Subject: Overhead palletizing gantry for our end-of-line systems

Hello,

We build palletizing lines for food and building-material plants, and we need a four-axis overhead gantry robot as the core of them. We expect to install about twelve a year. One machine has to serve several conveyors and pallet places and leave the floor below free.

It carries 1,000 kg at the tool face, gripper included. Loads are full layers or whole pallets of 1,200 x 800 and 1,200 x 1,000 mm. The tool's axis must serve at least 15 x 8 m. The tool face must come down to 1.5 m above the floor and rise at least 2 m from its lowest point. It must turn half a turn either way. We need at least 1 m/s in both travels, 0.5 m/s in the lift and 60 degrees a second in the turn, with places repeated to within ±3 mm. Lines run two shifts a day.

A typical hall gives us 16 x 23 m of floor, cabinet included, and 8 m of clear height. Fork trucks need 2.4 m under the fixed beams. The slab limits the whole machine to 15 t. Everything arrives on 13 m trailers and is put up with a mobile crane.

Our grippers have the ISO 9409-1-200-6-M16 pattern and need air and 24 V signals. The hall supplies 400 V three-phase at 63 A and air at 6 bar. There is dust and some splashing, so please design for IP54. If the power fails, the load must stay where it is.

Price matters in the ordinary way. This is a middle-priced production machine: it should not be the cheapest at the expense of downtime, and we will not pay for refinement that a pallet does not need. How and where it is made is up to you.

Kind regards,
Head of Engineering, palletizing systems

The designer's answer:

**What the load asks for**

The payload pulls with 1,000 × 9.81 = 9.8 kN. From the sections I estimate 0.65 t for the arm with its wrist, 1.0 t for the carriage and 3.6 t for the bridge. The lift therefore carries 1.65 t or 16.2 kN, the carriage wheels 2.65 t, and the long travel moves 6.25 t. These masses have to be confirmed by weighing.

**Overhead, on its own columns**

An arm robot on a floor track down the middle of an 8 m area would reach out 4 m, which is 39 kN m from the payload alone, and its track would take the floor. A bridge on two runways leaves the floor free. I don't know the hall's roof, so the runways stand on columns.

The two rows of columns stand 11.0 m apart and are 19.4 m long. The wrist's stroke is 16.9 x 9.0 m. The runways' undersides lie at 2,880 mm. The lowest haunch is at 2,690 mm, which lets the fork trucks through.

**A rigid arm in front of the girder**

A telescopic mast saves height but adds a second set of guides and their play. A one-piece arm with 2,300 mm of stroke ends under a tower 7.03 m high, so it fits below 8 m and I keep it. A rope hoist is lighter, but the load would swing.

The arm hangs in front of the girder, with its axis 990 mm from the girder's middle. It can then rise past the girder, but it twists it. Two fixed guide tubes carry its rails and reach down to 2,810 mm.

**A girder that resists twist**

The girder is a welded box, 400 x 720 mm, with 8 mm webs and 12 mm flanges. Its second moment is about 1.65 × 10⁹ mm⁴. With 26 kN at mid-span it sags 26,000 × 11,000³ / (48 × 210,000 × 1.65 × 10⁹) = 2.1 mm. At 400 mm depth the same plates would sag 8 mm.

The same plates in an open I-section would have roughly 900 times less torsional stiffness. In the box, the payload's 9.7 kN m at mid-span lowers the tool by about 0.3 mm and, with the arm fully down, shifts it about 0.7 mm sideways. Diaphragms every 880 mm keep the box square.

The payload also tips the carriage, by 9.8 × 0.835 = 8.2 kN m about its top track. Guide rollers on a top and a bottom track, about 775 mm apart, take this as a couple of 10.6 kN. The arm's own weight and the bridge's acceleration add to it.

**Runways and wheels**

With the carriage at the near end of its stroke, one truck carries about 42 kN. The runway is a 120 x 400 x 10 mm hollow section. As a simple beam over the 6,850 mm bay it would sag 7.8 mm at 83 MPa. The haunches and the next bay reduce that. The outer runways are butt-welded only 60 mm from mid-bay, so the weld's fatigue life has to be worked out before release; if it falls short, the weld must move toward a column.

The arm hangs ahead of the front wheels, so the front wheel takes about 33 kN of the 42, and about 38 kN in hard braking. A 125 mm wheel on the 50 mm track then has a line pressure of 0.418 × √(38,000 × 210,000 / (50 × 62.5)) = 670 MPa. That calls for hardened 42CrMo4 wheels on 450 HB bar. Hooks under the rack seats stop a truck lifting.

Only the far runway has cross braces. The near one gives sideways to the bridge's gauge, so the rollers don't bind.

**One motor for both trucks**

Driven wheels would slip, and slip spoils repeatability, so both travels use module 5 racks and 26-tooth pinions. Two X motors would need no shaft, but a fault in one would skew an 11 m bridge on a 1.1 m wheelbase. I use one motor, two bevel gearboxes and a line shaft of 88.9 x 5 mm tube. At 200 N m its two lengths lag by about 0.7 mm at the pinion away from the motor.

**What each axis needs and gets**

All four motors run at 3,000 rpm, and the drive trains are taken at 93% efficiency.

- X: 25 N m through 16:1 gives 5.7 kN rated and 11.4 kN peak at 1.28 m/s. The peak accelerates 6.25 t at 1.8 m/s².
- Y: 13 N m through 16:1 gives 3.0 and 6.0 kN at 1.28 m/s, or 2.2 m/s² for 2.65 t.
- Z: 45 N m through 30:1 gives 19.3 kN rated against the 16.2 kN needed, at 0.68 m/s.
- C: 200:1 in all gives 740 N m at 90 degrees a second. A 1,000 kg pallet of 1,200 x 1,000 mm has 203 kg m², so it reaches full speed in 0.43 s.

The gearboxes' permitted torques cap the drives. Every brake stays under its gearbox's emergency-stop torque.

**Holding the load without power**

The lift motor's brake holds 75 × 30 / 0.065 = 34.6 kN at the rack. It does not help if the pinion or its shaft breaks, so two spring-applied clamps of 12 kN each grip the rails directly. Together they hold 24 kN against 16.2 kN once closed. The encoder sits on the motor, so nothing in the model yet sees a pinion break in mid-stroke; the arm needs a position sensor of its own that drops the clamps.

Each straight axis has a slow-down cam and an overtravel flag at both ends, read by normally closed switches. With 0.1 s to react, the X brake alone stops the bridge in less than 0.8 m, so its cams begin 900 mm before the stroke's end.

**Wrist and tool**

A sealed crossed-roller bearing takes pull and tilt in one unit. Its inner ring is clamped between the gear wheel and the tool flange. Air and signals pass through the middle. The signal lead hangs free for 1.19 m, so half a turn twists it by about 150 degrees a metre.

**Made twelve times a year**

No dedicated tooling pays at this number. Columns, runways and ties are sawn S355 hollow section, and plates are laser- or plasma-cut and welded. The large covers and the cabinet are folded sheet. Wheels, shafts and the tool flange are turned, and the pinions are hobbed from 16MnCr5.

Welding moves the steel, so rack threads, runner seats, rail seats and the lift gearbox's seat are cut afterwards. The tracks' gauge is set by shims at the end ties, and the drive shafts' mesh by shims at their bearings.

Motors, gearboxes, racks, rails, bearings, couplings, buffers and the cabinet's electrical units are bought.

**Cables over 17 metres**

A free-hanging chain would sag over this travel, so both chains glide in 90 mm deep trays. Leads unplug before each chain, so a worn lead can be changed without touching the run from the cabinet. A loop in the tower feeds the arm.

**Putting it up and keeping it running**

Columns come first, then runways, ties and racks. The bridge is lifted on in one piece with its trucks. The two pinions are brought into step before the last coupling hubs are clamped. If the arm went into the standing carriage from above, its top would have to rise to about 8.6 m to bring its lowest guide blocks over the rails' upper ends. It is therefore slid in while the carriage lies on the floor, with the rail clamps released from a 24 V supply. The clamps then hold it, and both are lifted on together.

Arm and carriage weigh up to 1.65 t. Two M16 eye bolts carry only 1.4 t in a straight pull, so the guide tubes take M20 ones, which carry 2.4 t. Raised by 400 mm, the carriage's lowest part behind the girder passes 83 mm above the track, and the guide tubes' tops reach 7.4 m. On the top track alone the arm's weight would tip them forward, so the crane holds them until the lower roller carrier is bolted on from below. Then the tower is closed.

Lubricators feed the open pinions of the three straight axes. Openings in the trucks' cheeks let a wheel axle be drawn.

**Check against the brief**

- Payload 1,000 kg: met by the lift's rated force; proof load to be tested.
- Area 15 x 8 m: met, 16.9 x 9.0 m.
- Tool face down to 1.5 m, lift 2 m: met, 1.35 m and 2.3 m.
- Half a turn either way: met, ±180 degrees, with the limits on height and place given below.
- Speeds: met, 1.28, 1.28 and 0.68 m/s and 90 degrees a second.
- Repeatability ±3 mm: to be tested. Tooth backlash and shaft twist use part of it.
- Two shifts: not shown; the life of welds, bearings and gears has to be worked out from the buyer's cycles a day, then tested.
- Floor 16 x 23 m: met, 13.7 x 20.2 m over braces, feet and cabinet.
- Height 8 m: met once it stands, 7.03 m; open while arm and carriage are lifted on, 7.4 m, which leaves 0.6 m for the eye bolts and the crane's hook and jib. Lifting arm and carriage together is still to be tested, once a crane and lifting beam that fit are found.
- 2.4 m under the beams: met, 2.69 m.
- Mass 15 t: open, 13.6 t by estimate, or 14.6 t with the payload; the parts are to be weighed before they go on the slab.
- 13 m trailer: met, the girder is 11.2 m long.
- Tool pattern, air and signals: met, six M16 on a 200 mm circle, a 12 mm air hose and an 8-pole 24 V socket.
- 400 V, 63 A: met, 30 kW is about 43 A.
- IP54: the cabinet and the junction boxes are sealed for it; to be tested. Motors, switches, rail clamps, connectors, operator panel and buttons have no rating specified yet and must be ordered to it.
- Load held without power: met by calculation for the lift, 34.6 kN against 16.2 kN, to be tested. Open for the gripper: the dump valve vents its air when the 24 V fails, so the buyer must say whether it grips without air; if not, it needs an air reserve behind a check valve.
- Price: not costed.

Some weak spots remain. The lift rails stand 608 mm behind the wrist's axis, while a 1,200 x 1,000 mm pallet sweeps 781 mm. Every load must therefore be lowered by 1,050 mm before it turns, which costs about 1.5 s. The tool face is then at 2,600 mm, and even if the lift needs 160 mm to stop, the load stays 50 mm below the tubes. Large loads should travel with the long side along the girder. At the near end of the carriage's stroke the cable tray is only 390 mm from the axis, and even an 800 mm pallet reaches 400 mm, so every pallet has to pass below the tray there. A load that strikes the tubes, the tray or a column could be torn from its gripper, so the motors have safety-rated encoders, and the drives report their positions to the safety controller. Until the arm is 1,050 mm down, the controller keeps the wrist's torque off and its brake shut, and it lets the arm rise past that height only with the wrist at 0 or ±180 degrees. On the carriage's last 1,000 mm by the tray, where leads hang down to 2.55 m at the second column, the arm must be 1,300 mm down. The turn is also barred on the last 1,000 mm at the near end of both travels, where 781 mm reaches that column's trunking or the end tie's column, and the wrist may enter there only at a multiple of 90 degrees. If a limit is broken, all axes stop. The carriage needs 610 mm for that and the bridge 760 mm, which leaves the load at least 50 mm clear. An area of 15.9 x 8.0 m remains free for turning. These limits are still to be tested, and no machine can be released before that. The bridge has 680 mm of run-out before the near buffers but only 80 mm before the far ones, so that end relies on its slow-down cam. Whether the two far buffers could take the bridge at full speed, 5.1 kJ, is still to be calculated; if not, stronger ones are needed.

design.py (build123d, millimetres) builds the pieces and their assembly, and ends with product, the parts list, where each made piece names the folder of its shop programs. Its other words: bodies: what moves as one, the first standing still; joins: how the copies of a body hold; joints: a tree, each at 0 in the pose drawn; couples: gears, screws, belts and cables; cables: drawn only; order: each copy with the way it comes from, and how far; show: about six seconds of the product at work; stands: false if it is held, hung or bolted down; mounted: what a wall, door or bench holds; bends: pressed aside as the other moves; yearly: how many are made in a year; spec: the ratings, loads, sizes and flows of such a product; drives: what moves each axis; tools: tool points with their payload; unit: two parts of one bought reducer or screw. Part 1 of 6:

FILE: design.py
"""Overhead four-axis palletizing gantry, 1,000 kg: X moves the bridge (along y), Y the carriage (along x), Z the arm, C the tool flange."""

import math
from collections import defaultdict

from build123d import *


X, Y, Z = Vector(1, 0, 0), Vector(0, 1, 0), Vector(0, 0, 1)


def grid(xs, ys):
    return [(x, y) for x in xs for y in ys]


def both(value):
    return (-value, value)


def ring(d, count, first=0):
    """Points on a bolt circle."""
    angles = [math.radians(first + 360 * k / count) for k in range(count)]
    return [(d / 2 * math.cos(a), d / 2 * math.sin(a)) for a in angles]


def mirrored(half):
    """A whole outline from its right half."""
    return half + [(-x, y) for x, y in reversed(half)]


# ---------------------------------------------------------------- Standards
CLEAR = {3: 3.4, 4: 4.5, 5: 5.5, 6: 6.6, 8: 9, 10: 11, 12: 13.5, 16: 17.5, 20: 22}  # ISO 273, medium
PITCH = {3: 0.5, 4: 0.7, 5: 0.8, 6: 1, 8: 1.25, 10: 1.5, 12: 1.75, 16: 2, 18: 1, 20: 2.5, 24: 1.5}  # M18 and M24 are fine threads
KEY = {24: (8, 7, 4), 28: (8, 7, 4), 32: (10, 8, 5), 38: (10, 8, 5), 40: (12, 8, 5), 55: (16, 10, 6)}  # DIN 6885: width, height, depth in the shaft
CLINCH = {4: 5.4, 5: 6.4, 6: 8.7}  # holes for self-clinching nuts
FIT, PLAY, LEAD_IN = 0.02, 0.1, 1  # off a located shaft; inside bought units; chamfer on fits
SHEET, LONG_FOLD = 2, 4  # thin sheet; inside radius of its long folds, which are bent in a wide die

# X ends where a pallet of 1200 is still 100 short of the near end tie; the run-out from there to the buffers is a whole braking distance
X_RANGE, Y_RANGE, Z_RANGE, C_RANGE = (-1300, 15600), (-3020, 5980), (-2300, 0), (-180, 180)
OVERTRAVEL = 20  # from either end of the carriage's and the arm's stroke to its buffer
PAYLOAD = 1000

# ---------------------------------------------------------------- Columns and braces
SPAN, OUTER_BAY, INNER_BAY = 11000, 6850, 5700
LENGTH = 2 * OUTER_BAY + INNER_BAY
COLUMN_Y = (0, OUTER_BAY, OUTER_BAY + INNER_BAY, LENGTH)
COLUMN, COLUMN_WALL = 160, 8
FOOT, FOOT_T = 350, 25
ANCHORS = grid(both(135), both(135))
RIB_W, RIB_H, RIB_T, RIB_PITCH = 60, 130, 8, 90
RUNWAY_W, RUNWAY_H, RUNWAY_WALL, RUNWAY_Z, OVERHANG = 120, 400, 10, 2880, 120
SOLE_T, CAP_T = 25, 20
CAP_Z = RUNWAY_Z - SOLE_T - CAP_T
HAUNCH, CORNER_HAUNCH, HAUNCH_H, HAUNCH_T = 800, 600, 145, 12
SOLE_BOLTS = {reach: grid(both(38), (230, reach - 60)) for reach in (HAUNCH, CORNER_HAUNCH)}  # from the column's middle
BRACE, BRACE_WALL, BRACE_REACH, BRACE_TOP = 70, 4, 1400, 2610
LUG_H, LUG_W, LUG_T, LUG_R = 70, 140, 12, 35
TAB_OUT, TAB_IN = 90, 70  # pin to the tube's end, and on into the tube
SHOE_L, SHOE_W, SHOE_T = 180, 180, FOOT_T
SHOE_ANCHORS = grid((0,), both(60))
BRACE_RUN, BRACE_RISE = BRACE_REACH - COLUMN / 2 - LUG_H, BRACE_TOP - SHOE_T - LUG_H
BRACE_L = round(math.hypot(BRACE_RUN, BRACE_RISE), 1)

# ---------------------------------------------------------------- Runways, end ties and stops
OUTER_L = (OUTER_BAY + OVERHANG) / 2  # an outer bay is butt-welded from two lengths
TRACK_W, TRACK_H = 50, 40
TRACK_Z = RUNWAY_Z + RUNWAY_H + TRACK_H
STOP_T, STOP_TOP, STOP_BUFFER_Z = 20, 3460, 3400
STOP_WINDOW, STOP_WINDOW_Z = (80, 170), 2985  # the runway's end stays open under the tie
TIE_W, TIE_H, TIE_WALL, TIE_Z = 150, 200, 6, 3100
TIE_Y = -OVERHANG - STOP_T - TIE_W / 2
TIE_SHIM = 3  # chosen to set the tracks' gauge to the bridge's
TIE_L = SPAN / 2 - RUNWAY_W / 2 - STOP_T - TIE_SHIM
TIE_BOLTS = grid(both(35), both(55))
TIE_PAD_L, TIE_PAD_W = 150, 110
TIE_PAD_BOLTS = grid((120,), both(30))
TIE_CAP_Z = TIE_Z - SOLE_T - CAP_T
BUFFER_D, LONG_BUFFER, SHORT_BUFFER, BUFFER_STUD = 100, 250, 120, 20
# Each straight axis has two switches, and for each a strip at both ends: the cam slows the axis before the stroke ends, the flag stops it beyond
FLAG_T, FLAG_LEAD = 10, 8  # from the stroke's end to its flag
CAM_LEAD = {"X": 900, "Y": 900, "Z": 290}  # from the cam to the stroke's end; in 0.1 s and on the brake alone the axes stop in 760, 610 and 160
RUNWAY_CAM, GIRDER_CAM, GIRDER_FLAG, TAIL_CAM, TAIL_FLAG = (1000, 20), (1000, 45), (110, 85), (360, 45), (70, 45)  # length, height
SWITCH_L, SWITCH_GAP = 85, 3  # the gap is set on the switch's thread

# ---------------------------------------------------------------- Racks and pinions
MODULE, TEETH, BACKLASH, PRESSURE = 5, 26, 0.5, math.radians(20)
RACK, RACK_TEETH, RACK_SCREWS, LIFT_TEETH, LIFT_SCREWS = 50, 128, 4, 162, 10
TOOTH = math.pi * MODULE
RACK_L, LIFT_RACK_L = RACK_TEETH * TOOTH, LIFT_TEETH * TOOTH
RACK_STEP = RACK_L / RACK_SCREWS
LIFT_DOWELS, LIFT_DOWEL_HOLE = [LIFT_RACK_L * k / LIFT_SCREWS for k in (1, LIFT_SCREWS - 1)], 12.03
PINION_R = MODULE * TEETH / 2
MESH = RACK - MODULE + PINION_R  # from a rack's back to its pinion's axis
RACK_GAP, RACK_HOLE = 5, 15  # a rack stands clear of its beam's wall, and is lined up from the track; from its back to its screws
SEAT_W, SEAT_H, RACK_GRIP = 2 * (RACK_GAP + RACK_HOLE), 25, 37
X_RACK_Z, X_RACKS, X_RACK_Y = 3100, 9, LENGTH / 2 - 17 * RACK_STEP  # a half length before these carries the mesh through the near buffers' stroke
X_SEAT_HOLES = [LENGTH / 2 + (k + 0.5) * RACK_STEP for k in range(-19, 19)]
X_SEATS = ((150, OUTER_L - OVERHANG), (OUTER_L - OVERHANG, OUTER_BAY), (OUTER_BAY, OUTER_BAY + INNER_BAY))
Y_RACK_X, Y_RACK_Z, Y_RACKS = 400, 4195, 5
Y_SEAT_L = Y_RACKS * RACK_L / 2
SHAFT_D, LIFT_SHAFT_D, WASHER_T = 40, 55, 12
PINION_HUB, LIFT_HUB = (60, 40), (75, 33)  # diameter, length
PINION_L, LIFT_PINION_L = RACK + PINION_HUB[1], RACK + LIFT_HUB[1]
SHRINK_D, SHRINK_T, SHRINK_SCREWS = 138, 24, ring(100, 7)  # shrink disc, size 75

# ---------------------------------------------------------------- Cable trays
TRAY_L, TRAY_W, TRAY_H, TRAY_OUT = 2400, 220, 90, 320
TRAY_SECTION = [(-TRAY_W / 2, TRAY_H), (-TRAY_W / 2, 0), (TRAY_W / 2, 0), (TRAY_W / 2, TRAY_H)]
TRAY_SCREWS = grid(both(45), (20, TRAY_L - 20))
BRACKET_W, BRACKET_T, BRACKET_L = 80, 15, 410
X_TRAY_Y, X_TRAY_Z, X_TRAYS = 2400, 2920, 7
Y_TRAY_X, Y_TRAY_Z, Y_TRAYS = 860, 3700, 4
LOOP_R, CABLE_LIFT, CHAIN_W, CHAIN_BAND = 140, 18, 170, 32
GLIDE_W, GLIDE_SCREWS, GLIDE_TRAYS = 30, (-1000, 0, 1000), {"X": 3, "Y": 2}  # bars that carry a chain's upper run, in the trays before its fixed end
SCREW_SLOT = 14  # glide bars and trunking are located by one round hole; their other screws stand in slots that run lengthwise
GLIDE_LIFT, GLIDE_RAMP = CABLE_LIFT + CHAIN_BAND, 900  # the upper run's height in the tray, and the length over which it comes down to it
PLUGS_W, PLUGS_L, PLUGS_H, PLUGS_SCREWS, PLUGS_TRAY = 132, 240, 28, grid((0,), both(90)), {"X": 2, "Y": 0}  # where a chain's leads unplug
CONDUIT, CONDUIT_WALL, CONDUIT_L = 50, 3, 2 * TRAY_L + BRACKET_W / 2  # for the X motor's lead, under the girder's tray
CONDUIT_X, CONDUIT_Z = Y_TRAY_X - BRACKET_W / 2, Y_TRAY_Z - BRACKET_T - CONDUIT / 2
LANES = {"X": (-54, 16), "Z": (-31, 20), "Y": (-8, 14), "C": (10, 12), "control": (25, 8), "clamp": (37, 6), "air": (53, 12)}  # place across a tray, diameter
BUSH, ENTRY = 16, (132, 36)  # hole for a snap-in cable bush; window for a chain's strain relief, which a motor's plug passes
RISER_W, RISER_D, RISER_Z, RISER_L, RISER_TAB, EARTH_Z = 140, 30, 380, 2050, 30, 120  # trunking on the second column's inner face
RISER_SCREWS = (-RISER_TAB / 2, RISER_L + RISER_TAB / 2)
FLOOR_RUN_X, FLOOR_DUCT_Y, FLOOR_DUCT_L, FLOOR_DUCT_T = 330, 5530, 2400, 3  # outside the pallets' area
FLOOR_DUCT = [(-135, 0), (-100, 0), (-100, 45), (100, 45), (100, 0), (135, 0)]
FLOOR_DUCT_SCREWS = grid(both(120), (-1100, 0, 1100))

# ---------------------------------------------------------------- Wheel blocks and guide rollers
WHEEL_D, WHEEL_W, AXLE_D = 125, 60, 25
WHEEL_BEARING, SHAFT_BEARING = (AXLE_D, 52, 23), (SHAFT_D, 80, 18)  # sealed 22205 and 6208: bore, outside, width
WHEEL_BORE = WHEEL_BEARING[1] - 0.04  # tight, since the outer rings turn under the load
CIRCLIP_GROOVE, CIRCLIP_W = 55, 2.15  # DIN 472, bore 52
BLOCK_L, BLOCK_W, BLOCK_H, MOUNT_H = 160, 120, 100, 135
POCKET_L, POCKET_W, POCKET_R = 136, 70.2, 11
BLOCK_SCREWS = grid(both(35), both(48))
WHEEL_SPACER, END_THREAD = 12, 24
ROLLER_D, ROLLER_W, STUD_D, STUD_L, ECCENTRIC = 62, 30, 24, 49.5, 1.5  # each stud is turned to set its roller to the track; drawn at mid-throw
ROLLER_OUT = TRACK_W / 2 + ROLLER_D / 2 + 0.2  # the near runway has no cross braces, and gives sideways to the bridge's gauge
HOLDER_L, HOLDER_W, HOLDER_H, HOLDER_AHEAD = 50, 160, 130, 130
HOLDER_SCREWS, DOWEL_HOLE, DOWEL_SEAT = grid((0,), both(45)), 16.03, 25
HOLDER_FOOT, HOLDER_NOTCH, HOLDER_WEB, HOLDER_R = 30, 65, 46, 11
WIPER_W, WIPER_H, WIPER_T = 60, 70, 6
WIPER_SCREWS = grid(both(18), (55,))

# ---------------------------------------------------------------- End trucks and legs
BRIDGE_Y = 2850
TRUCK_L, TRUCK_W, TRUCK_T, TRUCK_Z, TRUCK_END_T = 1450, 210, 15, 3190, 20
TRUCK_INSIDE, TRUCK_TOP = TRUCK_W - 2 * TRUCK_T, TRACK_Z + MOUNT_H + TRUCK_T
TRUCK_WHEEL = 550
X_SWITCHES = [(-200, 3210), (-100, 3245)]  # for the cams and for the flags
AXLE_WAY, BOLT_WAY = 45, (200, 60, 3415)  # openings in the cheeks: to draw an axle; for a spanner on the legs' bolts
HOOK_T, HOOK_GAP, HOOK_SHANK, HOOK_LIP = 15, 1.5, 60, 45
HOOK_SCREWS = grid((65,), (3360, 3425))
LEG_IN, LEG_OUT, LEG_KNEE, LEG_HIP = 260, 500, 3620, (250, 3790)
LEG_FOOT_L, LEG_FOOT_T, LEG_BACK_T = 225, 25, 6
LEG_BOLTS, LEG_DOWEL = grid(both(50), (305, 425)), (0, 365)
LEG_BACK = [(LEG_OUT, TRUCK_TOP), (LEG_OUT, LEG_KNEE), LEG_HIP]
LEG_WINDOW, DRAINS, DRAIN_D = (130, 70), grid(both(85), (3610,)), 55
LEG_DRAINS, LEG_DRAIN_D = grid(both(240), (3565,)), 40
LEG_RIB, LEG_RIB_L = (35, 10), 290  # along each leg's shoulder on the near end plate

# ---------------------------------------------------------------- Girder
GIRDER_W, GIRDER_H, GIRDER_Z, WEB_T, FLANGE_T = 400, 720, 3530, 8, 12
GIRDER_TOP, GIRDER_X = GIRDER_Z + GIRDER_H, -TRUCK_INSIDE / 2
PANEL_L, PANELS, DIAPHRAGM_T = 2640, 4, 6  # plates as long as the cutting table takes
STEP_X, STEP_RIM = GIRDER_X + PANELS * PANEL_L, 20
NECK_X, NECK_W, NECK_H, NECK_EAR = STEP_X + TRUCK_T, 300, 540, 330
NECK_L = SPAN + TRUCK_INSIDE / 2 - NECK_X
HAND_HOLE, HAND_COVER, HAND_COVER_T, HAND_HOLE_Z, NECK_HOLE = 140, 190, 20, (3810, 4050), (210, 390)
HAND_SCREWS = ring(166, 3, 90)
Y_TRACK_Y, Y_TRACK_X, Y_TRACK_L = 2695, 300, 5075
POST_W, POST_H, POST_T, POST_RIB = 100, 95, 20, 75

# ---------------------------------------------------------------- Servo drives
# Motor: square, length, pilot, bolt circle, screw, shaft, shaft length
MOTORS = {"X": (138, 330, 130, 165, 10, 32, 58), "Y": (138, 240, 130, 165, 10, 32, 58), "Z": (188, 340, 180, 215, 12, 38, 80), "C": (108, 190, 95, 115, 8, 24, 50)}
# Planetary gearbox: flange, its holes, screw, body, height, pilot, pilot length, shoulder, shaft, shaft length
GEARBOXES = {
    "X": ((150, 200), (55, 85), 12, 140, 410, 110, 5, 8, SHAFT_D, 90),
    "Y": ((150, 200), (55, 85), 12, 140, 210, 145, 20, 165, SHAFT_D, PINION_L - 1),
    "Z": ((260, 190), (112, 70), 16, 180, 240, 160, 20, 27.5, LIFT_SHAFT_D, LIFT_PINION_L - 1),
    "C": ((110, 160), (40, 66), 8, 110, 160, 90, 15, 38, 28, 43),
}
RATIOS = {"X": 16, "Y": 16, "Z": 30, "C": 50}
MOTOR_TORQUE, MOTOR_RPM = {"X": 25, "Y": 13, "Z": 45, "C": 4.8}, 3000  # N m
BRAKE_TORQUE = {"X": 32, "Y": 18, "Z": 75, "C": 6}
# N m that a gearbox's output bears: all the time, while accelerating (its drive is limited to this), in an emergency stop (more than brake x ratio)
GEARBOX_TORQUE = {"X": (550, 880, 1400), "Y": (550, 880, 1400), "Z": (1400, 2200, 3500), "C": (200, 320, 500)}
EFFICIENCY, MESH_SHIFT = 0.93, 3  # how far the lift's gearbox shifts each way in its slots
UNIT_FLANGE = 20
DRIVE_X, DRIVE_Y, LINE_Z = RUNWAY_W / 2 + RACK_GAP + MESH, 3200, 4030
BEVEL, BEVEL_SHOULDER, BEVEL_STUB = 200, 105, 90
SHELF_W, SHELF_L, SHELF_T, GUSSET_H = 220, 270, 20, 115
LINE_D, LINE_WALL, HUB_L, HUB_SPIGOT = 88.9, 5, 30, 30
COUPLING_D, COUPLING_L = 104, 2 * BEVEL_STUB + 10
SPACER_D, SPACER_L, KEY_L = 50, 30, 80
LINE_GAP = SHAFT_BEARING[2] / 2 + SPACER_L
LINE_L = SPAN / 2 - LINE_GAP - DRIVE_X - BEVEL_SHOULDER - 2 * (COUPLING_L + HUB_L)
STUB_L = 2 * (LINE_GAP + BEVEL_STUB)
DRIVE_SHAFT_L, DRIVE_SEAT, DRIVE_NOSE = 920, PINION_L - 1 + SPACER_L + SHAFT_BEARING[2], 100
PILLOW_OUT, SHIM = DRIVE_X - TRUCK_W / 2, 2  # the shim is chosen to set the mesh
PILLOW_L, PILLOW_EAR, PILLOW_D, PILLOW_T, PILLOW_H, PILLOW_BOLT = 190, 25, 110, 40, PILLOW_OUT - SHIM, 77
PILLOW_MOUTH, PILLOW_SCREWS, RETAINER_T = 70, ring(96, 4, 45), 5
PILLOW_Z, SHELF_Y = X_RACK_Z + PINION_L + SPACER_L, BRIDGE_Y + GIRDER_W / 2 - DRIVE_Y
OILER_OUT, OILER_LUG_T, OILER_THREAD = PINION_R + 45, 10, 10  # from a pinion's axis to its lubricator
FELT_W, FELT_T, FELT_FREE = RACK - 6, 14, OILER_OUT - OILER_LUG_T - PINION_R  # reaches to the pitch circle
FELT_L = FELT_FREE - MODULE  # as the tooth tips press it back; it swells into each gap and wipes the flanks
X_TOW_Y, TOW_T = 3520, 10
X_TRAY_X, Y_TRAY_Y = RUNWAY_W / 2 + TRAY_OUT, BRIDGE_Y + GIRDER_W / 2 + TRAY_OUT
X_RUN_Z, Y_RUN_Z = (z + CABLE_LIFT + 2 * LOOP_R for z in (X_TRAY_Z, Y_TRAY_Z))

# ---------------------------------------------------------------- Carriage; x counts from its middle
CARRIAGE_X = 3900
GUIDE, GUIDE_WALL, GUIDE_X, GUIDE_Y, GUIDE_Z, GUIDE_TOP = 100, 12, 210, 2550, 2810, 6995
GUIDE_RIB, GUIDE_RIB_Z = (30, 40), 3560  # stiffens a guide tube between the tower and the lower rollers
SEAT_CUT = 2  # what is milled off for the seats of runners and lift gearbox
RAIL_CUT = 0.5  # the rails' seats are too long for the mill, so they are straightened and ground
RAIL_Y = GUIDE_Y - GUIDE / 2 + RAIL_CUT
TOWER_IN, TOWER_T, TOWER_FRONT, TOWER_BACK, TOWER_KNEE, TOWER_NECK = GUIDE_X + GUIDE / 2, 10, 2525, 3120, 5280, 2770
BASE_Z, BASE_T, BASE_HALF, BASE_FRONT, BASE_BACK = GIRDER_TOP + TRACK_H + MOUNT_H, 25, 510, 2625, 3270
TOWER_Z = BASE_Z + BASE_T
CARRIAGE_WHEEL = BASE_HALF - BLOCK_L / 2
CARRIAGE_HOLDER = CARRIAGE_WHEEL - HOLDER_AHEAD
TOWER_BACK_SECTION = [(TOWER_BACK, 4720), (TOWER_BACK, TOWER_KNEE), (TOWER_NECK, GUIDE_TOP - 5)]
TOWER_RIBS, TOWER_RIB_W, TOWER_RIB_SCREWS = ((0, 60), (0, 480), (1, 400), (1, 1350)), 60, both(200)  # leg of the back and place along it
PLUG_T, TOP_T, TOP_BUFFER, TOP_BUFFER_AT = 20, 25, (80, 60), (-95, 2560)
RAIL_W, RAIL_H, RAIL_L, RAIL_Z, RAIL_PITCH, RAIL_HOLES, RAIL_GRIP = 45, 32, 4095, 2845, 105, 39, 15  # size 45 profile rail
RAIL_SCREWS = [RAIL_L / 2 + RAIL_PITCH * (k - (RAIL_HOLES - 1) / 2) for k in range(RAIL_HOLES)]
RUNNER_W, RUNNER_L, RUNNER_H, RUNNER_SCREWS = 86, 140, 60, grid(both(30), both(30))
CARRIER_Z, CARRIER_T, CARRIER_BACK, CARRIER_IN = 3455, 30, 2790, 130
CARRIER_BOLTS, CARRIER_ROLLER = [3400 + 70 * k for k in range(5)], 195
KEEPER_X, KEEPER_HORN, KEEPER_H, KEEPER_GAP = 420, 80, 110, 1  # the keeper's horns lie under the bottom track, and hold the carriage down at its buffers
STRIKER_X, STRIKER_W, STRIKER_H, STRIKER_T = {-1: 620, 1: 350}, 120, 125, 15  # the long one stops the guide tubes short of the runway's tray
Y_SWITCHES = {1: (200, 4278, BRIDGE_Y + 35), -1: (200, 4320, BRIDGE_Y + 63)}  # for the cams and for the flags: out from the middle, height, y of the tip
SWITCH_WAY = (-175, 2895)  # hole in the base for the switches' cables
Y_DRIVE = (370, BRIDGE_Y + GIRDER_W / 2 + RACK_GAP + MESH)
Z_DRIVE, DRIVE_PLATE_T, DRIVE_PLATE_TOP, DRIVE_PAD_T, PINION_WAY = (85, 4548), 25, 4680, 30 - SEAT_CUT, 156
JACK_Y = BASE_FRONT + DRIVE_PLATE_T + DRIVE_PAD_T + UNIT_FLANGE / 2  # the screw that pushes the lift's pinion into mesh
Z_SWITCHES = grid((-65, -100), (4472,))  # for the cams and for the flags
Z_BUFFER, LIFT_BUFFER, ANCHOR_Z, ANCHOR_Y = (-190, 2705), (125, 120), 5850, 2870
ARM_LANES, LIFT_LOOP_Y, LIFT_CABLE_Z = {"C": -105, "control": -89, "air": -73}, 2720, 6875
LIFT_LANES, SHELF_ENTRY, SHELF_ENTRY_X = ARM_LANES | {"clamp": -120}, (80, 36), -96
TAIL_WAYS, CLAMP_BUSH = {"C": LIFT_CABLE_Z, "control": LIFT_CABLE_Z - 14, "air": LIFT_CABLE_Z}, 10
CLAMP_LANE = -143  # beside the tail

# ---------------------------------------------------------------- Junction boxes
BOX_W, BOX_H, BOX_D, LID_RIM, BOX_GAP = 400, 470, 168, 25, 45
BOX_BACK_Y, BOX_Z, BRIDGE_BOX = 2905, 4705, (565, 3770)
BOX_SCREWS, BOX_BAR_W, BOX_BAR_T = grid(both(150), both(170)), 40, 15
GLANDS, GLAND_OUT = [50 * (k - 2.5) for k in range(6)], 60
BOX_CORNER = 6  # a bar is welded into each corner
LID_SCREWS, LID_SCREW_DOWN, LID_GAP = {1: (0, 130), -1: (-130, 0)}, 13, 3.5
GASKET_W, GASKET_T, USED_GLANDS = 10, 5, {"bridge": 4, "carriage": 6}
LID_W, LID_H = BOX_W + 2 * SHEET + 1, BOX_H + 2 * SHEET + 0.2
BOARD_W, BOARD_H, BOARD_T, BOARD_SCREWS, STANDOFF, STANDOFF_D = 70, 170, 2.4, grid(both(30), both(80)), 12, 4.2
TERMINALS = grid((25,), (-67, -53, -39, -25, 11, 54))

# ---------------------------------------------------------------- Arm
ARM, ARM_WALL, ARM_Y, ARM_TOP = 250, 8, 1860, 5690
SLIDE_W, SLIDE_T, SLIDE_TOP, SLIDE_KNEE, SLIDE_Z = 540, 20, 6905, 6170, 5960
TAIL_Y = RAIL_Y - RUNNER_H + SEAT_CUT
SLIDE_Y = TAIL_Y - SLIDE_T
RUNNER_Z, CLAMP_Z, CROSSBAR_Z, CROSSBAR_H = (6280, 6775), 6535, 5330, 130
HEAD_FLOOR_T, HEAD_SKIN = 15, 5
HEAD_Z = ARM_TOP + HEAD_FLOOR_T
HEAD_FRONT = [(SLIDE_Y, SLIDE_TOP), (2295, SLIDE_TOP), (ARM_Y - ARM / 2, HEAD_Z + 80), (ARM_Y - ARM / 2, HEAD_Z)]
HEAD_UNDER = [(ARM_Y + ARM / 2, HEAD_Z), (2225, 5790), (SLIDE_Y, 5980)]
TAIL_D, TAIL_WALL, TAIL_Z, TAIL_TOP, TAIL_CAP_T = 100, 6, 4410, 6890, 25
LIFT_RACK_X, LIFT_RACK_Z = Z_DRIVE[0] - MESH, TAIL_Z + 5  # the rack stays in mesh through both buffers' strokes
LIFT_PINION_Y, CLAMP_PORT_Y = TAIL_Y + TAIL_D + SEAT_H, TAIL_Y + 25
PEEP_HOLE, PEEP_Z, WRIST_CABLE_Z, TOOL_CABLE_Z = 50, 5050, 4350, 4900  # the tool's lead hangs free for 1190, and twists 150 degrees a metre
ARM_WAYS = ((X, WRIST_CABLE_Z), (-X, WRIST_CABLE_Z), (-X, TOOL_CABLE_Z))  # cable holes

# ---------------------------------------------------------------- Wrist
TOOL_Z, TOOL_D, TOOL_T = 3650, 250, 40
TOOL_CIRCLE, TOOL_BORE, TOOL_POCKET, TOOL_DOWEL = 200, 125, 25, 12  # ISO 9409-1-200-6-M16
TOOL_PORTS, TOOL_PORT_L, TOOL_COUNTERBORE = grid(both(18), (0,)), 36, 12
SLEW_BORE, SLEW_SPLIT, SLEW_D, SLEW_H = 160, 228, 295, 35  # crossed-roller bearing RU 228
SLEW_INNER, SLEW_OUTER = ring(184, 12, 15), ring(270, 12, 15)
SLEW_LAND, SLEW_STEP, SLEW_SPIGOT, SLEW_RECESS, THROAT = 208, 3, 15, 6, 80
SLEW_Z = TOOL_Z + TOOL_T + SLEW_STEP
C_MODULE, C_TEETH, C_WHEEL_TEETH, C_FACE, C_HUB, C_BACKLASH = 3, 26, 104, 40, 27, 0.2
C_DRIVE_X, C_SWITCH_X, C_PINION_W = C_MODULE * (C_TEETH + C_WHEEL_TEETH) / 2, -145, C_FACE + 4
HOUSING_D, HOUSING_BORE, HOUSING_MOUTH, HOUSING_FLOOR, HOUSING_H = 400, 336, 236, 25, 93
HOUSING_Z = SLEW_Z + SLEW_H - SLEW_RECESS
HOUSING_SCREWS, HOUSING_DOWELS, DECK_DOWEL_HOLE = ring(368, 6, 30), ring(368, 3, 120)[:2], 10.03
HOUSING_DOWEL_HOLE, DECK_SLOT = 9.98, 12  # the dowels are pressed into the housing; in the deck the first stands in a slot that points at the second
NOTCH_X, NOTCH_W, NOTCH_R = 160, 100, 11
SPLITTER_AT, SPLITTER_SCREWS = (-185, 160), grid((0,), both(32))
DECK_Z, DECK_T, DECK_X = HOUSING_Z + HOUSING_H, 20, (-215, 265)
ARM_Z = DECK_Z + DECK_T

# ---------------------------------------------------------------- Wrist cover
COVER_W, COVER_D, COVER_H, COVER_Z, ROOF_T, ROOF_RIM = 620, 430, 1290, 3680, 3, 35
COVER_SECTION = [(-COVER_W / 2, COVER_D), (-COVER_W / 2, 0), (COVER_W / 2, 0), (COVER_W / 2, COVER_D)]
COVER_SCREWS, DECK_SCREW_UP, ROOF_SCREW_UP = both(150), DECK_Z + DECK_T / 2 - COVER_Z, COVER_H - 22
OVAL_W, OVAL_H, OVAL_TIP, OVAL_UP = 250, 740, 60, 675
OVAL_SCREWS, FLOOR_SCREWS = grid(both(120), both(330)), ring(350, 4, 45)

# ---------------------------------------------------------------- Cabinet; x runs along its front, y into it
CABINET_AT, CABINET_W, CABINET_D, CABINET_H = (-1100, 4490), 2600, 1000, 2330
PLINTH_W, PLINTH_L, PLINTH_ANCHORS = 150, 1070, grid(both(40), (1030,))
DOOR_W, PANEL_DOOR_W, DOOR_D, DOOR_GAP, RETURN = 1000, 600, 20, 2, 45
SEAL_IN, SEAL_W, DOOR_SEAL_T, BACK_SEAL_T, BACK_GAP = 8, 10, 22, 3, 2  # seals as cut, and what the back's is squeezed to
SHELL_D, DOOR_H = CABINET_D - DOOR_D - SHEET - BACK_GAP, CABINET_H - 2 * DOOR_GAP
HINGE_IN, HINGE_UP, HINGE, LATCH_UP, DOOR_POST_W, DOOR_POST_T = 30, both(775), (20, 60), (-900, 0, 900), 90, 8
SHELL_SECTION = [(0, RETURN), (0, 0), (SHELL_D, 0), (SHELL_D, RETURN)]
ROOF_L, ROOF_FLANGE_L, ROOF_RELIEF = CABINET_W - 2 * SHEET, CABINET_W - 2 * RETURN, 2  # the flanges lie between the sides' returns, flush with them
SEAM_Z, SEAM_H, SEAM_OUT = (CABINET_H - BACK_GAP) / 2, 30, 19
BACK_SECTION, BACK_IN, BACK_SCREWS = [(0, 0), (SEAM_Z, 0), (SEAM_Z, SEAM_H)], 24, (100, 430, 760, 1090)
EDGE_SCREWS = [350 * k for k in range(-3, 4)]  # along roof, floor and seam
BACK_HOLES = grid(BACK_SCREWS, both(CABINET_W / 2 - BACK_IN)) + grid((BACK_IN,), EDGE_SCREWS)
VENT_W, VENT_H, VENT_UP, VENT_RIM = 490, 310, both(718), 25
VENT_SCREWS, FAN, FAN_D, FAN_HOLES = grid(both(233), both(143)), 180, 70, grid(both(75), both(80))
FILTER_W, FILTER_H, FILTER_D = VENT_W - 2 * VENT_RIM - 1, VENT_H - 2 * VENT_RIM - 1, 20
SCREEN_W, SCREEN_H, SCREEN_UP, SCREEN_D, SCREEN_SCREWS = 530, 340, 325, 50, grid(both(250), both(155))
DESK_W, DESK_UP, DESK_BUTTONS, BUTTON_L = 500, 20, (-150, -50, 120), 35
DESK_SECTION = [(0, -55), (100, -55), (100, -10), (2, 54)]
CHASSIS_W, CHASSIS_H, CHASSIS_T, CHASSIS_Y, CHASSIS_RAIL, CHASSIS_RAIL_T = 2400, 1450, 3, 700, 40, 20
CHASSIS_SCREWS, CHASSIS_EARTH = grid((-1100, -400, 400, 1100), both(CHASSIS_H / 2 - CHASSIS_RAIL / 2)), (1120, -600)
OUTLET, OUTLET_W, OUTLET_H = (300, 80), 280, 40  # the cables leave through the back
MAINS, AIR_FEED, EARTH = (110, 22), (80, 12), (-85, 8)  # place across the outlet, diameter
BOND_IN, BOND_UP, SHELL_BOND_Y, BACK_BOND, BACK_BOND_Y = 90, 200, 620, 160, 860  # earth studs of the doors, the shell and the back
STIFFENER_W, STIFFENER_L, POST_FLARE = 20, 2200, 80
DUCT_SLOT, DUCT_PITCH = 30, 50
# Width, height and depth of each unit, and its places on the chassis
GEAR = {
    "Isolator": ((100, 130, 90), [(1050, 450)]),
    "Line filter": ((90, 330, 150), [(900, 400)]),
    "Contactor": ((55, 115, 130), [(750, 450), (650, 450)]),
    "Supply module": ((150, 380, 270), [(350, -250)]),
    "Brake resistor": ((200, 400, 110), [(900, -250)]),
    "Lift drive": ((150, 380, 270), [(150, -250)]),
    "Travel drive": ((100, 380, 270), [(0, -250), (-150, -250)]),
    "Wrist drive": ((50, 380, 270), [(-250, -250)]),
    "Control supply": ((110, 125, 150), [(300, 450)]),
    "Safety controller": ((90, 115, 120), [(-300, 450)]),
    "Industrial PC": ((250, 180, 80), [(-800, 450)]),
    "Terminal strip": ((400, 60, 50), [(-850, -100)]),
    "Air service unit": ((120, 220, 90), [(-550, -450)]),
    "Wiring duct": ((2200, 100, 100), [(0, 100)]),
}


# ================================================================ Features that many pieces share
def drill(points, d, on=Plane.XY, depth=None):
    """Holes square to a plane: right through, or depth deep."""
    with Locations(on), Locations(*points):
        Hole(d / 2, depth)


def drill_blind(points, d, depth, on):
    """Blind holes, with the drill's point."""
    drill(points, d, on, depth)
    with Locations(on.offset(-depth)), Locations(*points):
        Cone(0, d / 2, 0.3 * d, align=(Align.CENTER, Align.CENTER, Align.MAX), mode=Mode.SUBTRACT)


def tap(points, d, depth, on):
    """Blind threads, with the tap drill's hole under them."""
    drill(points, d, on, depth)
    drill_blind(points, d - PITCH[d], depth + 3 * PITCH[d], on)


def face_of(points):
    return Face(Wire.make_polygon([Vector(*p) for p in points]))


def plate(outline, thickness):
    """A plate on the XY plane, from its corner points or from a sketch."""
    extrude(face_of(outline) if isinstance(outline, list) else outline, amount=thickness, dir=Z)


def block(xs, ys, zs, mode=Mode.ADD):
    with Locations((xs[0], ys[0], zs[0])):
        Box(xs[1] - xs[0], ys[1] - ys[0], zs[1] - zs[0], align=Align.MIN, mode=mode)


def rod(d, z0, z1, mode=Mode.ADD):
    with Locations((0, 0, (z0 + z1) / 2)):
        Cylinder(d / 2, abs(z1 - z0), mode=mode)


def rectangle(xs, ys):
    return [(xs[0], ys[0]), (xs[1], ys[0]), (xs[1], ys[1]), (xs[0], ys[1])]


def box_section(w, h, wall):
    """EN 10219 hollow section."""
    with BuildSketch() as section:
        RectangleRounded(w, h, 2 * wall)
        RectangleRounded(w - 2 * wall, h - 2 * wall, wall, mode=Mode.SUBTRACT)
    return section.sketch


def slots(points, length, width, angle=0):
    with BuildSketch() as sketch:
        with Locations(*points):
            SlotOverall(length, width, angle)
    return sketch.sketch


def window(w, h, at=(0, 0), radius=8):
    with BuildSketch() as sketch:
        with Locations(at):
            RectangleRounded(w, h, radius)
    return sketch.sketch


def pierce(sketch, depth, on=Plane.XY):
    extrude(on * sketch, amount=depth, dir=on.z_dir, mode=Mode.SUBTRACT)


def side(way, out, along):
    """The face that looks along way, so far from the origin; its x runs along."""
    return Plane(way * out, x_dir=along, z_dir=way)


def chamfered(profile):
    """A profile of (r, z) corners; a third number chamfers that corner."""
    points = []
    for k, (r, z, *size) in enumerate(profile):
        corner = Vector(r, z)
        ways = [(Vector(*profile[n % len(profile)][:2]) - corner).normalized() for n in (k - 1, k + 1)]
        points += [(p.X, p.Y) for p in ([corner + way * size[0] for way in ways] if size else [corner])]
    return points


def turned(profile, mode=Mode.ADD, axis=Axis.Z):
    """Revolves an (r, z) profile about Z, or about X."""
    points = [(r, 0, z) if axis == Axis.Z else (z, 0, r) for r, z in chamfered(profile)]
    revolve(face_of(points), axis, mode=mode)


def sleeve(bore, d, length, edge=0.5):
    return [(bore / 2, 0, edge), (d / 2, 0, edge), (d / 2, length, edge), (bore / 2, length, edge)]


def bend_radius(thickness):
    return thickness if thickness <= 3 else 2.5 * thickness


def legs(section, thickness, radius):
    """The flat legs of a folded section, whose metal lies to the left of its points: start, end and the turn that follows."""
    corners = [Vector(*p) for p in section]
    ways = [(b - a).normalized() for a, b in zip(corners, corners[1:])]
    turns = [math.atan2(a.cross(b).Z, a.dot(b)) for a, b in zip(ways, ways[1:])]
    backs = [0] + [(radius + thickness * (turn > 0)) * math.tan(abs(turn) / 2) for turn in turns] + [0]
    return [(corners[k] + way * backs[k], corners[k + 1] - way * backs[k + 1], (turns + [0])[k]) for k, way in enumerate(ways)]


def folded(section, thickness, width, radius=None, on=Plane.XZ):
    """Sheet folded to a section, width wide about that plane."""
    runs, sides = legs(section, thickness, radius or bend_radius(thickness)), []
    for offset in (0, thickness):
        edges = []
        for start, end, turn in runs:
            way = (end - start).normalized()
            shift = Z.cross(way) * offset
            if edges:
                edges.append(Edge.make_tangent_arc(edges[-1] @ 1, edges[-1] % 1, start + shift))
            edges.append(Edge.make_line(start + shift, end + shift))
        sides.append(edges)
    ends = [Edge.make_line(sides[0][k] @ t, sides[1][k] @ t) for k, t in ((0, 0), (-1, 1))]
    extrude(on.offset(-width / 2) * Face(Wire(sides[0] + sides[1] + ends)), amount=width, dir=on.z_dir)


def pan_section(size, depth):
    return [(-size / 2, depth), (-size / 2, 0), (size / 2, 0), (size / 2, depth)]


def pan(w, h, depth, thickness=SHEET, radius=None):
    """Sheet with all four edges folded up."""
    corners = 2 * ((radius or bend_radius(thickness)) + thickness)
    folded(pan_section(w, depth), thickness, h - corners, radius, Plane.XZ)
    folded(pan_section(h, depth), thickness, w - corners, radius, Plane.YZ)


def leg_frame(section, number, along):
    """On a leg of a section folded about Plane.XZ, along from its first corner: x runs along the leg, z out of the sheet's underside."""
    a, b = (Vector(x, 0, z) for x, z in section[number:number + 2])
    way = (b - a).normalized()
    return Plane(a + way * along, x_dir=way, z_dir=Y.cross(way))


def gear_outline(module, teeth, backlash):
    """Involute teeth with the root that a hob leaves; the first points along X."""
    pitch, root, tip = module * teeth / 2, module * (teeth / 2 - 1.25), module * (teeth / 2 + 1)
    base, half_gap = pitch * math.cos(PRESSURE), math.pi * module / 4 + backlash / 2
    nose, depth = 0.2 * module, 1.05 * module  # radius of the hob's corners, and their centres under the pitch line
    corner, reach = half_gap - depth * math.tan(PRESSURE) - nose / math.cos(PRESSURE), depth / math.tan(PRESSURE)

    def involute(r):
        angle = math.acos(base / r)
        return half_gap / pitch + math.tan(angle) - angle - math.tan(PRESSURE) + PRESSURE

    def polar(r, angle):
        return Vector(r * math.cos(angle), r * math.sin(angle))

    def fillet(roll):
        point = Vector(pitch, 0) + Vector(-depth, roll) * (1 + nose / math.hypot(depth, roll))
        return point.length, (corner - roll) / pitch + math.atan(point.Y / point.X)

    blend = [fillet(reach * k / 5) for k in range(6)]
    flank = [(r, involute(r)) for r in (blend[-1][0] + (tip - blend[-1][0]) * (k / 5) ** 1.5 for k in range(1, 6))]
    curve, edges = blend + flank, []
    for k in range(teeth):
        gap, next_gap = (2 * k - 1) * math.pi / teeth, (2 * k + 1) * math.pi / teeth
        up, down = [polar(r, gap + a) for r, a in curve], [polar(r, next_gap - a) for r, a in reversed(curve)]
        edges += [Edge.make_spline(up), Edge.make_three_point_arc(up[-1], polar(tip, (gap + next_gap) / 2), down[0]), Edge.make_spline(down)]
        edges.append(Edge.make_three_point_arc(down[-1], polar(root, next_gap), polar(root, next_gap + curve[0][1])))
    return Face(Wire(edges))


def keyway_top(d):
    return d / 2 + KEY[d][1] - KEY[d][2] + 0.3


def hub_keyway(d, zs):
    block((0, keyway_top(d)), both(KEY[d][0] / 2), zs, Mode.SUBTRACT)


def key_seat(d, middle, length=KEY_L):
    pierce(slots([(middle, 0)], length, KEY[d][0]), d, side(X, d / 2 - KEY[d][2], Z))


def fitted_key(d, middle, length):
    """The key that comes in a bought unit's shaft."""
    extrude(side(X, d / 2 - KEY[d][2], Z) * slots([(middle, 0)], length, KEY[d][0] - FIT), amount=KEY[d][1], dir=X)


def hexagon(across, z0, z1, mode=Mode.ADD):
    extrude(face_of([(x, y, z0) for x, y in ring(across / math.cos(math.pi / 6), 6)]), amount=z1 - z0, dir=Z, mode=mode)


# ================================================================ Columns and braces
def make_tube(w, h, wall, length):
    with BuildPart() as tube:
        plate(box_section(w, h, wall), length)
    return tube.part


def make_bar(w, h, length):
    with BuildPart() as bar:
        plate(rectangle(both(w / 2), both(h / 2)), length)
    return bar.part


def make_column():
    return make_tube(COLUMN, COLUMN, COLUMN_WALL, CAP_Z - FOOT_T)


def make_tie_column():
    return make_tube(COLUMN, COLUMN, COLUMN_WALL, TIE_CAP_Z - FOOT_T)


def make_riser_column():
    with BuildPart() as column:
        add(make_column())
        drill([(0, z - FOOT_T) for z in (EARTH_Z, *(RISER_Z + up for up in RISER_SCREWS))], 6, side(X, COLUMN / 2, Y), 2 * COLUMN_WALL)
    return column.part


def make_floor_duct():
    with BuildPart() as duct:
        folded(FLOOR_DUCT, FLOOR_DUCT_T, FLOOR_DUCT_L)
        drill(FLOOR_DUCT_SCREWS, CLEAR[8])
    return duct.part


def make_foot_plate():
    with BuildPart() as foot:
        plate(window(FOOT, FOOT, radius=10), FOOT_T)
        drill(ANCHORS, CLEAR[20])
        drill([(0, 0)], 40)  # drain
    return foot.part


def make_foot_rib():
    with BuildPart() as rib:
        plate([(0, 0), (RIB_W, 0), (RIB_W, 15), (15, RIB_H), (0, RIB_H)], RIB_T)
    return rib.part


def make_cap():
    with BuildPart() as cap:
        plate(rectangle(both(COLUMN / 2), both(HAUNCH)), CAP_T)
        drill([(x, way * y) for x, y in SOLE_BOLTS[HAUNCH] for way in both(1)], CLEAR[20])
    return cap.part


def make_corner_cap():
    with BuildPart() as cap:
        plate(rectangle(both(COLUMN / 2), (-OVERHANG, CORNER_HAUNCH)), CAP_T)
        drill(SOLE_BOLTS[CORNER_HAUNCH], CLEAR[20])
    return cap.part


def make_tie_cap():
    with BuildPart() as cap:
        plate(rectangle(both(TIE_PAD_L), both(COLUMN / 2)), CAP_T)
        drill([(way * x, y) for x, y in TIE_PAD_BOLTS for way in both(1)], CLEAR[16])
    return cap.part


def make_haunch(reach=HAUNCH):
    with BuildPart() as haunch:
        plate([(COLUMN / 2, 0), (COLUMN / 2, -HAUNCH_H), (COLUMN / 2 + 50, -HAUNCH_H), (reach, -10), (reach, 0)], HAUNCH_T)
    return haunch.part


def make_corner_haunch():
    return make_haunch(CORNER_HAUNCH)


def make_brace():
    return make_tube(BRACE, BRACE, BRACE_WALL, BRACE_L - 2 * TAB_OUT)


def make_brace_tab():
    width = BRACE - 2 * BRACE_WALL
    with BuildPart() as tab:
        plate(rectangle((0, TAB_OUT + TAB_IN), both(width / 2)), LUG_T)
        rod(width, 0, LUG_T)
        drill([(0, 0)], CLEAR[20])
    return tab.part


def make_brace_lug():
    with BuildPart() as lug:
        plate(mirrored([(LUG_W / 2, -LUG_H), (LUG_W / 2, 15 - LUG_H), (LUG_R, 10), (LUG_R - 20, LUG_R)]), LUG_T)
        drill([(0, 0)], CLEAR[20])
    return lug.part


def make_brace_shoe():
    with BuildPart() as shoe:
        plate(window(SHOE_L, SHOE_W, radius=10), SHOE_T)
        drill(SHOE_ANCHORS, CLEAR[20])
    return shoe.part


# ================================================================ Runways and ties
def make_outer_runway():
    return make_tube(RUNWAY_W, RUNWAY_H, RUNWAY_WALL, OUTER_L)


def make_inner_runway():
    return make_tube(RUNWAY_W, RUNWAY_H, RUNWAY_WALL, INNER_BAY)


def make_outer_track():
    return make_bar(TRACK_W, TRACK_H, OUTER_L)


def make_inner_track():
    return make_bar(TRACK_W, TRACK_H, INNER_BAY)


def make_sole(reach=HAUNCH, start=0):
    with BuildPart() as sole:
        plate(rectangle(both(RUNWAY_W / 2), (start, reach)), SOLE_T)
        drill(SOLE_BOLTS[reach], 20)
    return sole.part


def make_corner_sole():
    return make_sole(CORNER_HAUNCH, -OVERHANG)


def make_seat(length, places):
    """The ledge that racks are screwed to; its threads are cut after welding, from a jig that rides on the track or the runners' seats."""
    with BuildPart() as seat:
        add(make_bar(SEAT_W, SEAT_H, length))
        drill([(z, 0) for z in places], 12, side(Y, 0, Z))
    return seat.part


def make_runway_seat(number):
    start, end = X_SEATS[number]
    return make_seat(end - start, [y - start for y in X_SEAT_HOLES if start < y < end])


def make_end_rack_seat():
    return make_runway_seat(0)


def make_outer_rack_seat():
    return make_runway_seat(1)


def make_inner_rack_seat():
    return make_runway_seat(2)


def rack_holes(length, count):
    return [length * (k + 0.5) / count for k in range(count)]


def make_girder_rack_seat():
    return make_seat(Y_SEAT_L, rack_holes(Y_SEAT_L, Y_RACKS * RACK_SCREWS // 2))


def make_lift_rack_seat():
    with BuildPart() as seat:
        add(make_seat(LIFT_RACK_L, rack_holes(LIFT_RACK_L, LIFT_SCREWS)))
        drill(grid(LIFT_DOWELS, (0,)), LIFT_DOWEL_HOLE, side(Y, 0, Z))  # reamed once the rack is lined up
    return seat.part


def make_stop_plate():
    with BuildPart() as stop:
        plate(rectangle(both(RUNWAY_W / 2), (RUNWAY_Z, STOP_TOP)), STOP_T)
        drill([(0, STOP_BUFFER_Z)], 16)
        pierce(window(*STOP_WINDOW, (0, STOP_WINDOW_Z), 10), STOP_T)
    return stop.part


def make_stop_rib():
    with BuildPart() as rib:
        plate([(0, TIE_Z - 20), (TIE_W, TIE_Z - 20), (TIE_W, TIE_Z + TIE_H + 10), (40, STOP_TOP), (0, STOP_TOP)], STOP_T)
        drill([(TIE_W / 2 + u, TIE_Z + TIE_H / 2 + v) for u, v in TIE_BOLTS], CLEAR[16])
    return rib.part


def make_tie():
    return make_tube(TIE_W, TIE_H, TIE_WALL, TIE_L)


def make_tie_end():
    with BuildPart() as end:
        plate(rectangle(both(TIE_W / 2), both(TIE_H / 2)), STOP_T)
        drill(TIE_BOLTS, 16)
    return end.part


def make_tie_pad():
    with BuildPart() as pad:
        plate(rectangle((0, TIE_PAD_L), both(TIE_PAD_W / 2)), SOLE_T)
        drill(TIE_PAD_BOLTS, 16)
    return pad.part


def make_tie_shim():
    with BuildPart() as shim:
        plate(rectangle(both(TIE_W / 2), both(TIE_H / 2)), TIE_SHIM)
        drill(TIE_BOLTS, CLEAR[16])
    return shim.part


def make_strip(length, height):
    with BuildPart() as strip:
        plate(rectangle(both(length / 2), (0, height)), FLAG_T)
    return strip.part


def make_runway_flag():
    """Serves as a cam too."""
    return make_strip(*RUNWAY_CAM)


def make_girder_cam():
    return make_strip(*GIRDER_CAM)


def make_girder_flag():
    return make_strip(*GIRDER_FLAG)


def make_tail_cam():
    return make_strip(*TAIL_CAM)


def make_tail_flag():
    return make_strip(*TAIL_FLAG)


def make_conduit():
    return make_tube(CONDUIT, CONDUIT, CONDUIT_WALL, CONDUIT_L)


def make_tray_bracket():
    with BuildPart() as bracket:
        plate(rectangle((0, BRACKET_L), both(BRACKET_W / 2)), BRACKET_T)
        drill([(TRAY_OUT + x, way * TRAY_SCREWS[0][1]) for x, _ in TRAY_SCREWS[::2] for way in both(1)], 8)
    return bracket.part

def make_tray():
    with BuildPart() as tray:
        folded(TRAY_SECTION, SHEET, TRAY_L - 2, LONG_FOLD)
        drill([(x, y - TRAY_L / 2) for x, y in TRAY_SCREWS], CLEAR[8])
        drill(grid(both(CHAIN_W / 2), GLIDE_SCREWS[1:2]) + PLUGS_SCREWS, CLEAR[6])
        pierce(slots(grid(both(CHAIN_W / 2), GLIDE_SCREWS[::2]), SCREW_SLOT, CLEAR[6], 90), SHEET)
    return tray.part


def make_feed_tray():
    with BuildPart() as tray:
        add(make_tray())
        pierce(window(CHAIN_W - GLIDE_W - 4, 260, (0, OUTER_BAY + 50 - X_TRAY_Y - 1.5 * TRAY_L)), SHEET)
    return tray.part


# ================================================================ Wheel blocks
WHEEL_SEAT = WHEEL_BEARING[2]  # the two bearings lie side by side about the wheel's middle
WHEEL = [(WHEEL_BEARING[1] / 2 - 4, -WHEEL_W / 2, 0.5), (WHEEL_D / 2, -WHEEL_W / 2, 2), (WHEEL_D / 2, WHEEL_W / 2, 2), (WHEEL_BORE / 2, WHEEL_W / 2, LEAD_IN),
         (WHEEL_BORE / 2, -WHEEL_SEAT), (WHEEL_BEARING[1] / 2 - 4, -WHEEL_SEAT)]
AXLE = [(0, 1 - BLOCK_W), ((AXLE_D - FIT) / 2, 1 - BLOCK_W, LEAD_IN), ((AXLE_D - FIT) / 2, 0), (18, 0), (18, 8, 1), (0, 8)]
AXLE_SPACER = sleeve(AXLE_D + 0.2, 32, WHEEL_SPACER)


def make_wheel_block():
    with BuildPart() as housing:
        block(both(BLOCK_L / 2), both(BLOCK_W / 2), (-BLOCK_H, 0))
        pierce(window(POCKET_L, POCKET_W, radius=POCKET_R), -BLOCK_H)
        drill([(0, WHEEL_D / 2 - MOUNT_H)], AXLE_D, Plane.XZ)
        tap(BLOCK_SCREWS, 12, END_THREAD, Plane.XY)
        drill([(u, v - MOUNT_H) for u, v in WIPER_SCREWS], 6, side(X, BLOCK_L / 2, Y), (BLOCK_L - POCKET_L) / 2 + 1)
    return housing.part


def make_wheel():
    with BuildPart() as wheel:
        turned(WHEEL)
        rod(CIRCLIP_GROOVE, WHEEL_SEAT, WHEEL_SEAT + CIRCLIP_W, Mode.SUBTRACT)
    return wheel.part


def make_axle():
    with BuildPart() as axle:
        turned(AXLE)
        tap([(0, 0)], 12, END_THREAD, side(-Z, BLOCK_W - 1, X))
    return axle.part


def make_turned(profile):
    with BuildPart() as piece:
        turned(profile)
    return piece.part


def make_axle_spacer():
    return make_turned(AXLE_SPACER)


def make_washer(d, screw):
    with BuildPart() as washer:
        rod(d, 0, WASHER_T)
        drill([(0, 0)], CLEAR[screw])
    return washer.part


def make_small_end_washer():
    return make_washer(40, 12)


def make_end_washer():
    return make_washer(70, 12)


NOTCH_MIDDLE = HOLDER_FOOT + HOLDER_NOTCH / 2 - HOLDER_H


def holder_notch(way):
    """Room for a roller's nut and its spanner."""
    return window(HOLDER_W / 2, HOLDER_NOTCH, (way * (HOLDER_WEB / 2 + HOLDER_W / 4), 0), HOLDER_R)


def make_roller_holder():
    with BuildPart() as holder:
        block(both(HOLDER_L / 2), both(HOLDER_W / 2), (-HOLDER_H, 0))
        for way in both(1):
            pierce(holder_notch(way), HOLDER_L, Plane((-HOLDER_L / 2, 0, NOTCH_MIDDLE), x_dir=Y, z_dir=X))
        tap(HOLDER_SCREWS, 12, END_THREAD, Plane.XY)
        drill_blind([(0, 0)], 16, DOWEL_SEAT, Plane.XY)
        drill(grid((0,), both(ROLLER_OUT)), STUD_D + FIT, side(-Z, HOLDER_H, X), HOLDER_FOOT + 1)
    return holder.part


def make_wiper():
    with BuildPart() as wiper:
        plate(rectangle(both(WIPER_W / 2), (0.2, WIPER_H)), WIPER_T)
        drill(WIPER_SCREWS, CLEAR[6])
    return wiper.part


# ================================================================ End trucks
def truck_screws():
    """Where the wheel blocks and roller holders are screwed under a truck's top."""
    along = [(TRUCK_WHEEL + u, v) for u, v in BLOCK_SCREWS] + [(TRUCK_WHEEL + HOLDER_AHEAD + u, v) for u, v in HOLDER_SCREWS]
    return [(v, way * u) for u, v in along for way in both(1)]


def make_truck_top():
    with BuildPart() as top:
        plate(rectangle(both(TRUCK_W / 2), both(TRUCK_L / 2)), TRUCK_T)
        drill(truck_screws(), CLEAR[12])
        drill([(x, way * y) for x, y in LEG_BOLTS for way in both(1)], CLEAR[20])
        drill(grid((0,), both(LEG_DOWEL[1])), 16)
        drill(grid((0,), both(TRUCK_WHEEL + HOLDER_AHEAD)), DOWEL_HOLE)
    return top.part


def make_truck_side():
    with BuildPart() as cheek:
        plate(mirrored([(TRUCK_L / 2 - 40, TRUCK_Z), (TRUCK_L / 2, TRUCK_Z + 40), (TRUCK_L / 2, TRUCK_TOP - TRUCK_T)]), TRUCK_T)
        drill(grid(both(TRUCK_WHEEL), (TRACK_Z + WHEEL_D / 2,)), AXLE_WAY)
    return cheek.part


def make_truck_drive_side():
    with BuildPart() as cheek:
        add(make_truck_side())
        drill([(DRIVE_Y - BRIDGE_Y + u, PILLOW_Z + PILLOW_T / 2) for u in both(PILLOW_BOLT)], 12)
        drill(X_SWITCHES, 18)
        for u in both(LEG_DOWEL[1]):
            pierce(window(*BOLT_WAY[:2], (u, BOLT_WAY[2]), 20), TRUCK_T)
    return cheek.part


def make_truck_end():
    with BuildPart() as end:
        plate(rectangle(both(TRUCK_INSIDE / 2), (TRACK_Z + 10, TRUCK_TOP - TRUCK_T)), TRUCK_END_T)
        drill(HOOK_SCREWS, 12)
    return end.part


def make_hook():
    """Catches under the rack seat; its head is also what meets the buffer."""
    lip, clear, top = X_RACK_Z - SEAT_H - HOOK_GAP, RUNWAY_W / 2 + RACK_GAP + RACK + 8, TRUCK_TOP - TRUCK_T
    with BuildPart() as hook:
        plate([(-50, top), (-50, TRACK_Z + 15), (clear, TRACK_Z + 15), (clear, lip), (RUNWAY_W / 2 + 8, lip), (RUNWAY_W / 2 + 8, lip - HOOK_LIP),
               (clear + HOOK_SHANK, lip - HOOK_LIP), (clear + HOOK_SHANK, TRACK_Z + 60), (TRUCK_W / 2, top)], HOOK_T)
        drill(HOOK_SCREWS, CLEAR[12])
    return hook.part


def make_truck_oiler_lug():
    with BuildPart() as lug:
        plate([(TRUCK_W / 2, TRUCK_Z), (DRIVE_X - 25, TRUCK_Z - 30), (DRIVE_X - 25, X_RACK_Z), (DRIVE_X + 25, X_RACK_Z), (DRIVE_X + 25, TRUCK_Z),
               (TRUCK_W / 2, TRUCK_Z + 60)], OILER_LUG_T)
        drill([(DRIVE_X, X_RACK_Z + RACK / 2)], OILER_THREAD)
    return lug.part


def make_truck_tow_arm():
    with BuildPart() as arm:
        plate([(TRUCK_W / 2, TRUCK_Z), (X_TRAY_X + TRAY_W / 2, TRUCK_Z), (X_TRAY_X + TRAY_W / 2, X_RUN_Z + 30), (TRUCK_W / 2, TRACK_Z)], TOW_T)
        pierce(window(*ENTRY, (X_TRAY_X, X_RUN_Z)), TOW_T)
    return arm.part


# ================================================================ Girder; end plates count y from its middle
def make_web():
    with BuildPart() as web:
        plate(rectangle((0, PANEL_L), (0, GIRDER_H)), WEB_T)
    return web.part


def make_girder_flange():
    with BuildPart() as flange:
        plate(rectangle((0, PANEL_L), both(GIRDER_W / 2 - WEB_T)), FLANGE_T)
    return flange.part


def make_diaphragm():
    with BuildPart() as diaphragm:
        plate(rectangle(both(GIRDER_W / 2 - WEB_T), both(GIRDER_H / 2 - FLANGE_T)), DIAPHRAGM_T)
        pierce(window(200, 450, radius=80), DIAPHRAGM_T)
    return diaphragm.part


LEG = [(GIRDER_W / 2, GIRDER_Z), (LEG_IN, TRUCK_TOP), *LEG_BACK]
FRONT_LEG = [(-y, z) for y, z in reversed(LEG)]


def hand_hole(at):
    drill([at], HAND_HOLE + 1)
    drill([(at[0] + u, at[1] + v) for u, v in HAND_SCREWS], 8)
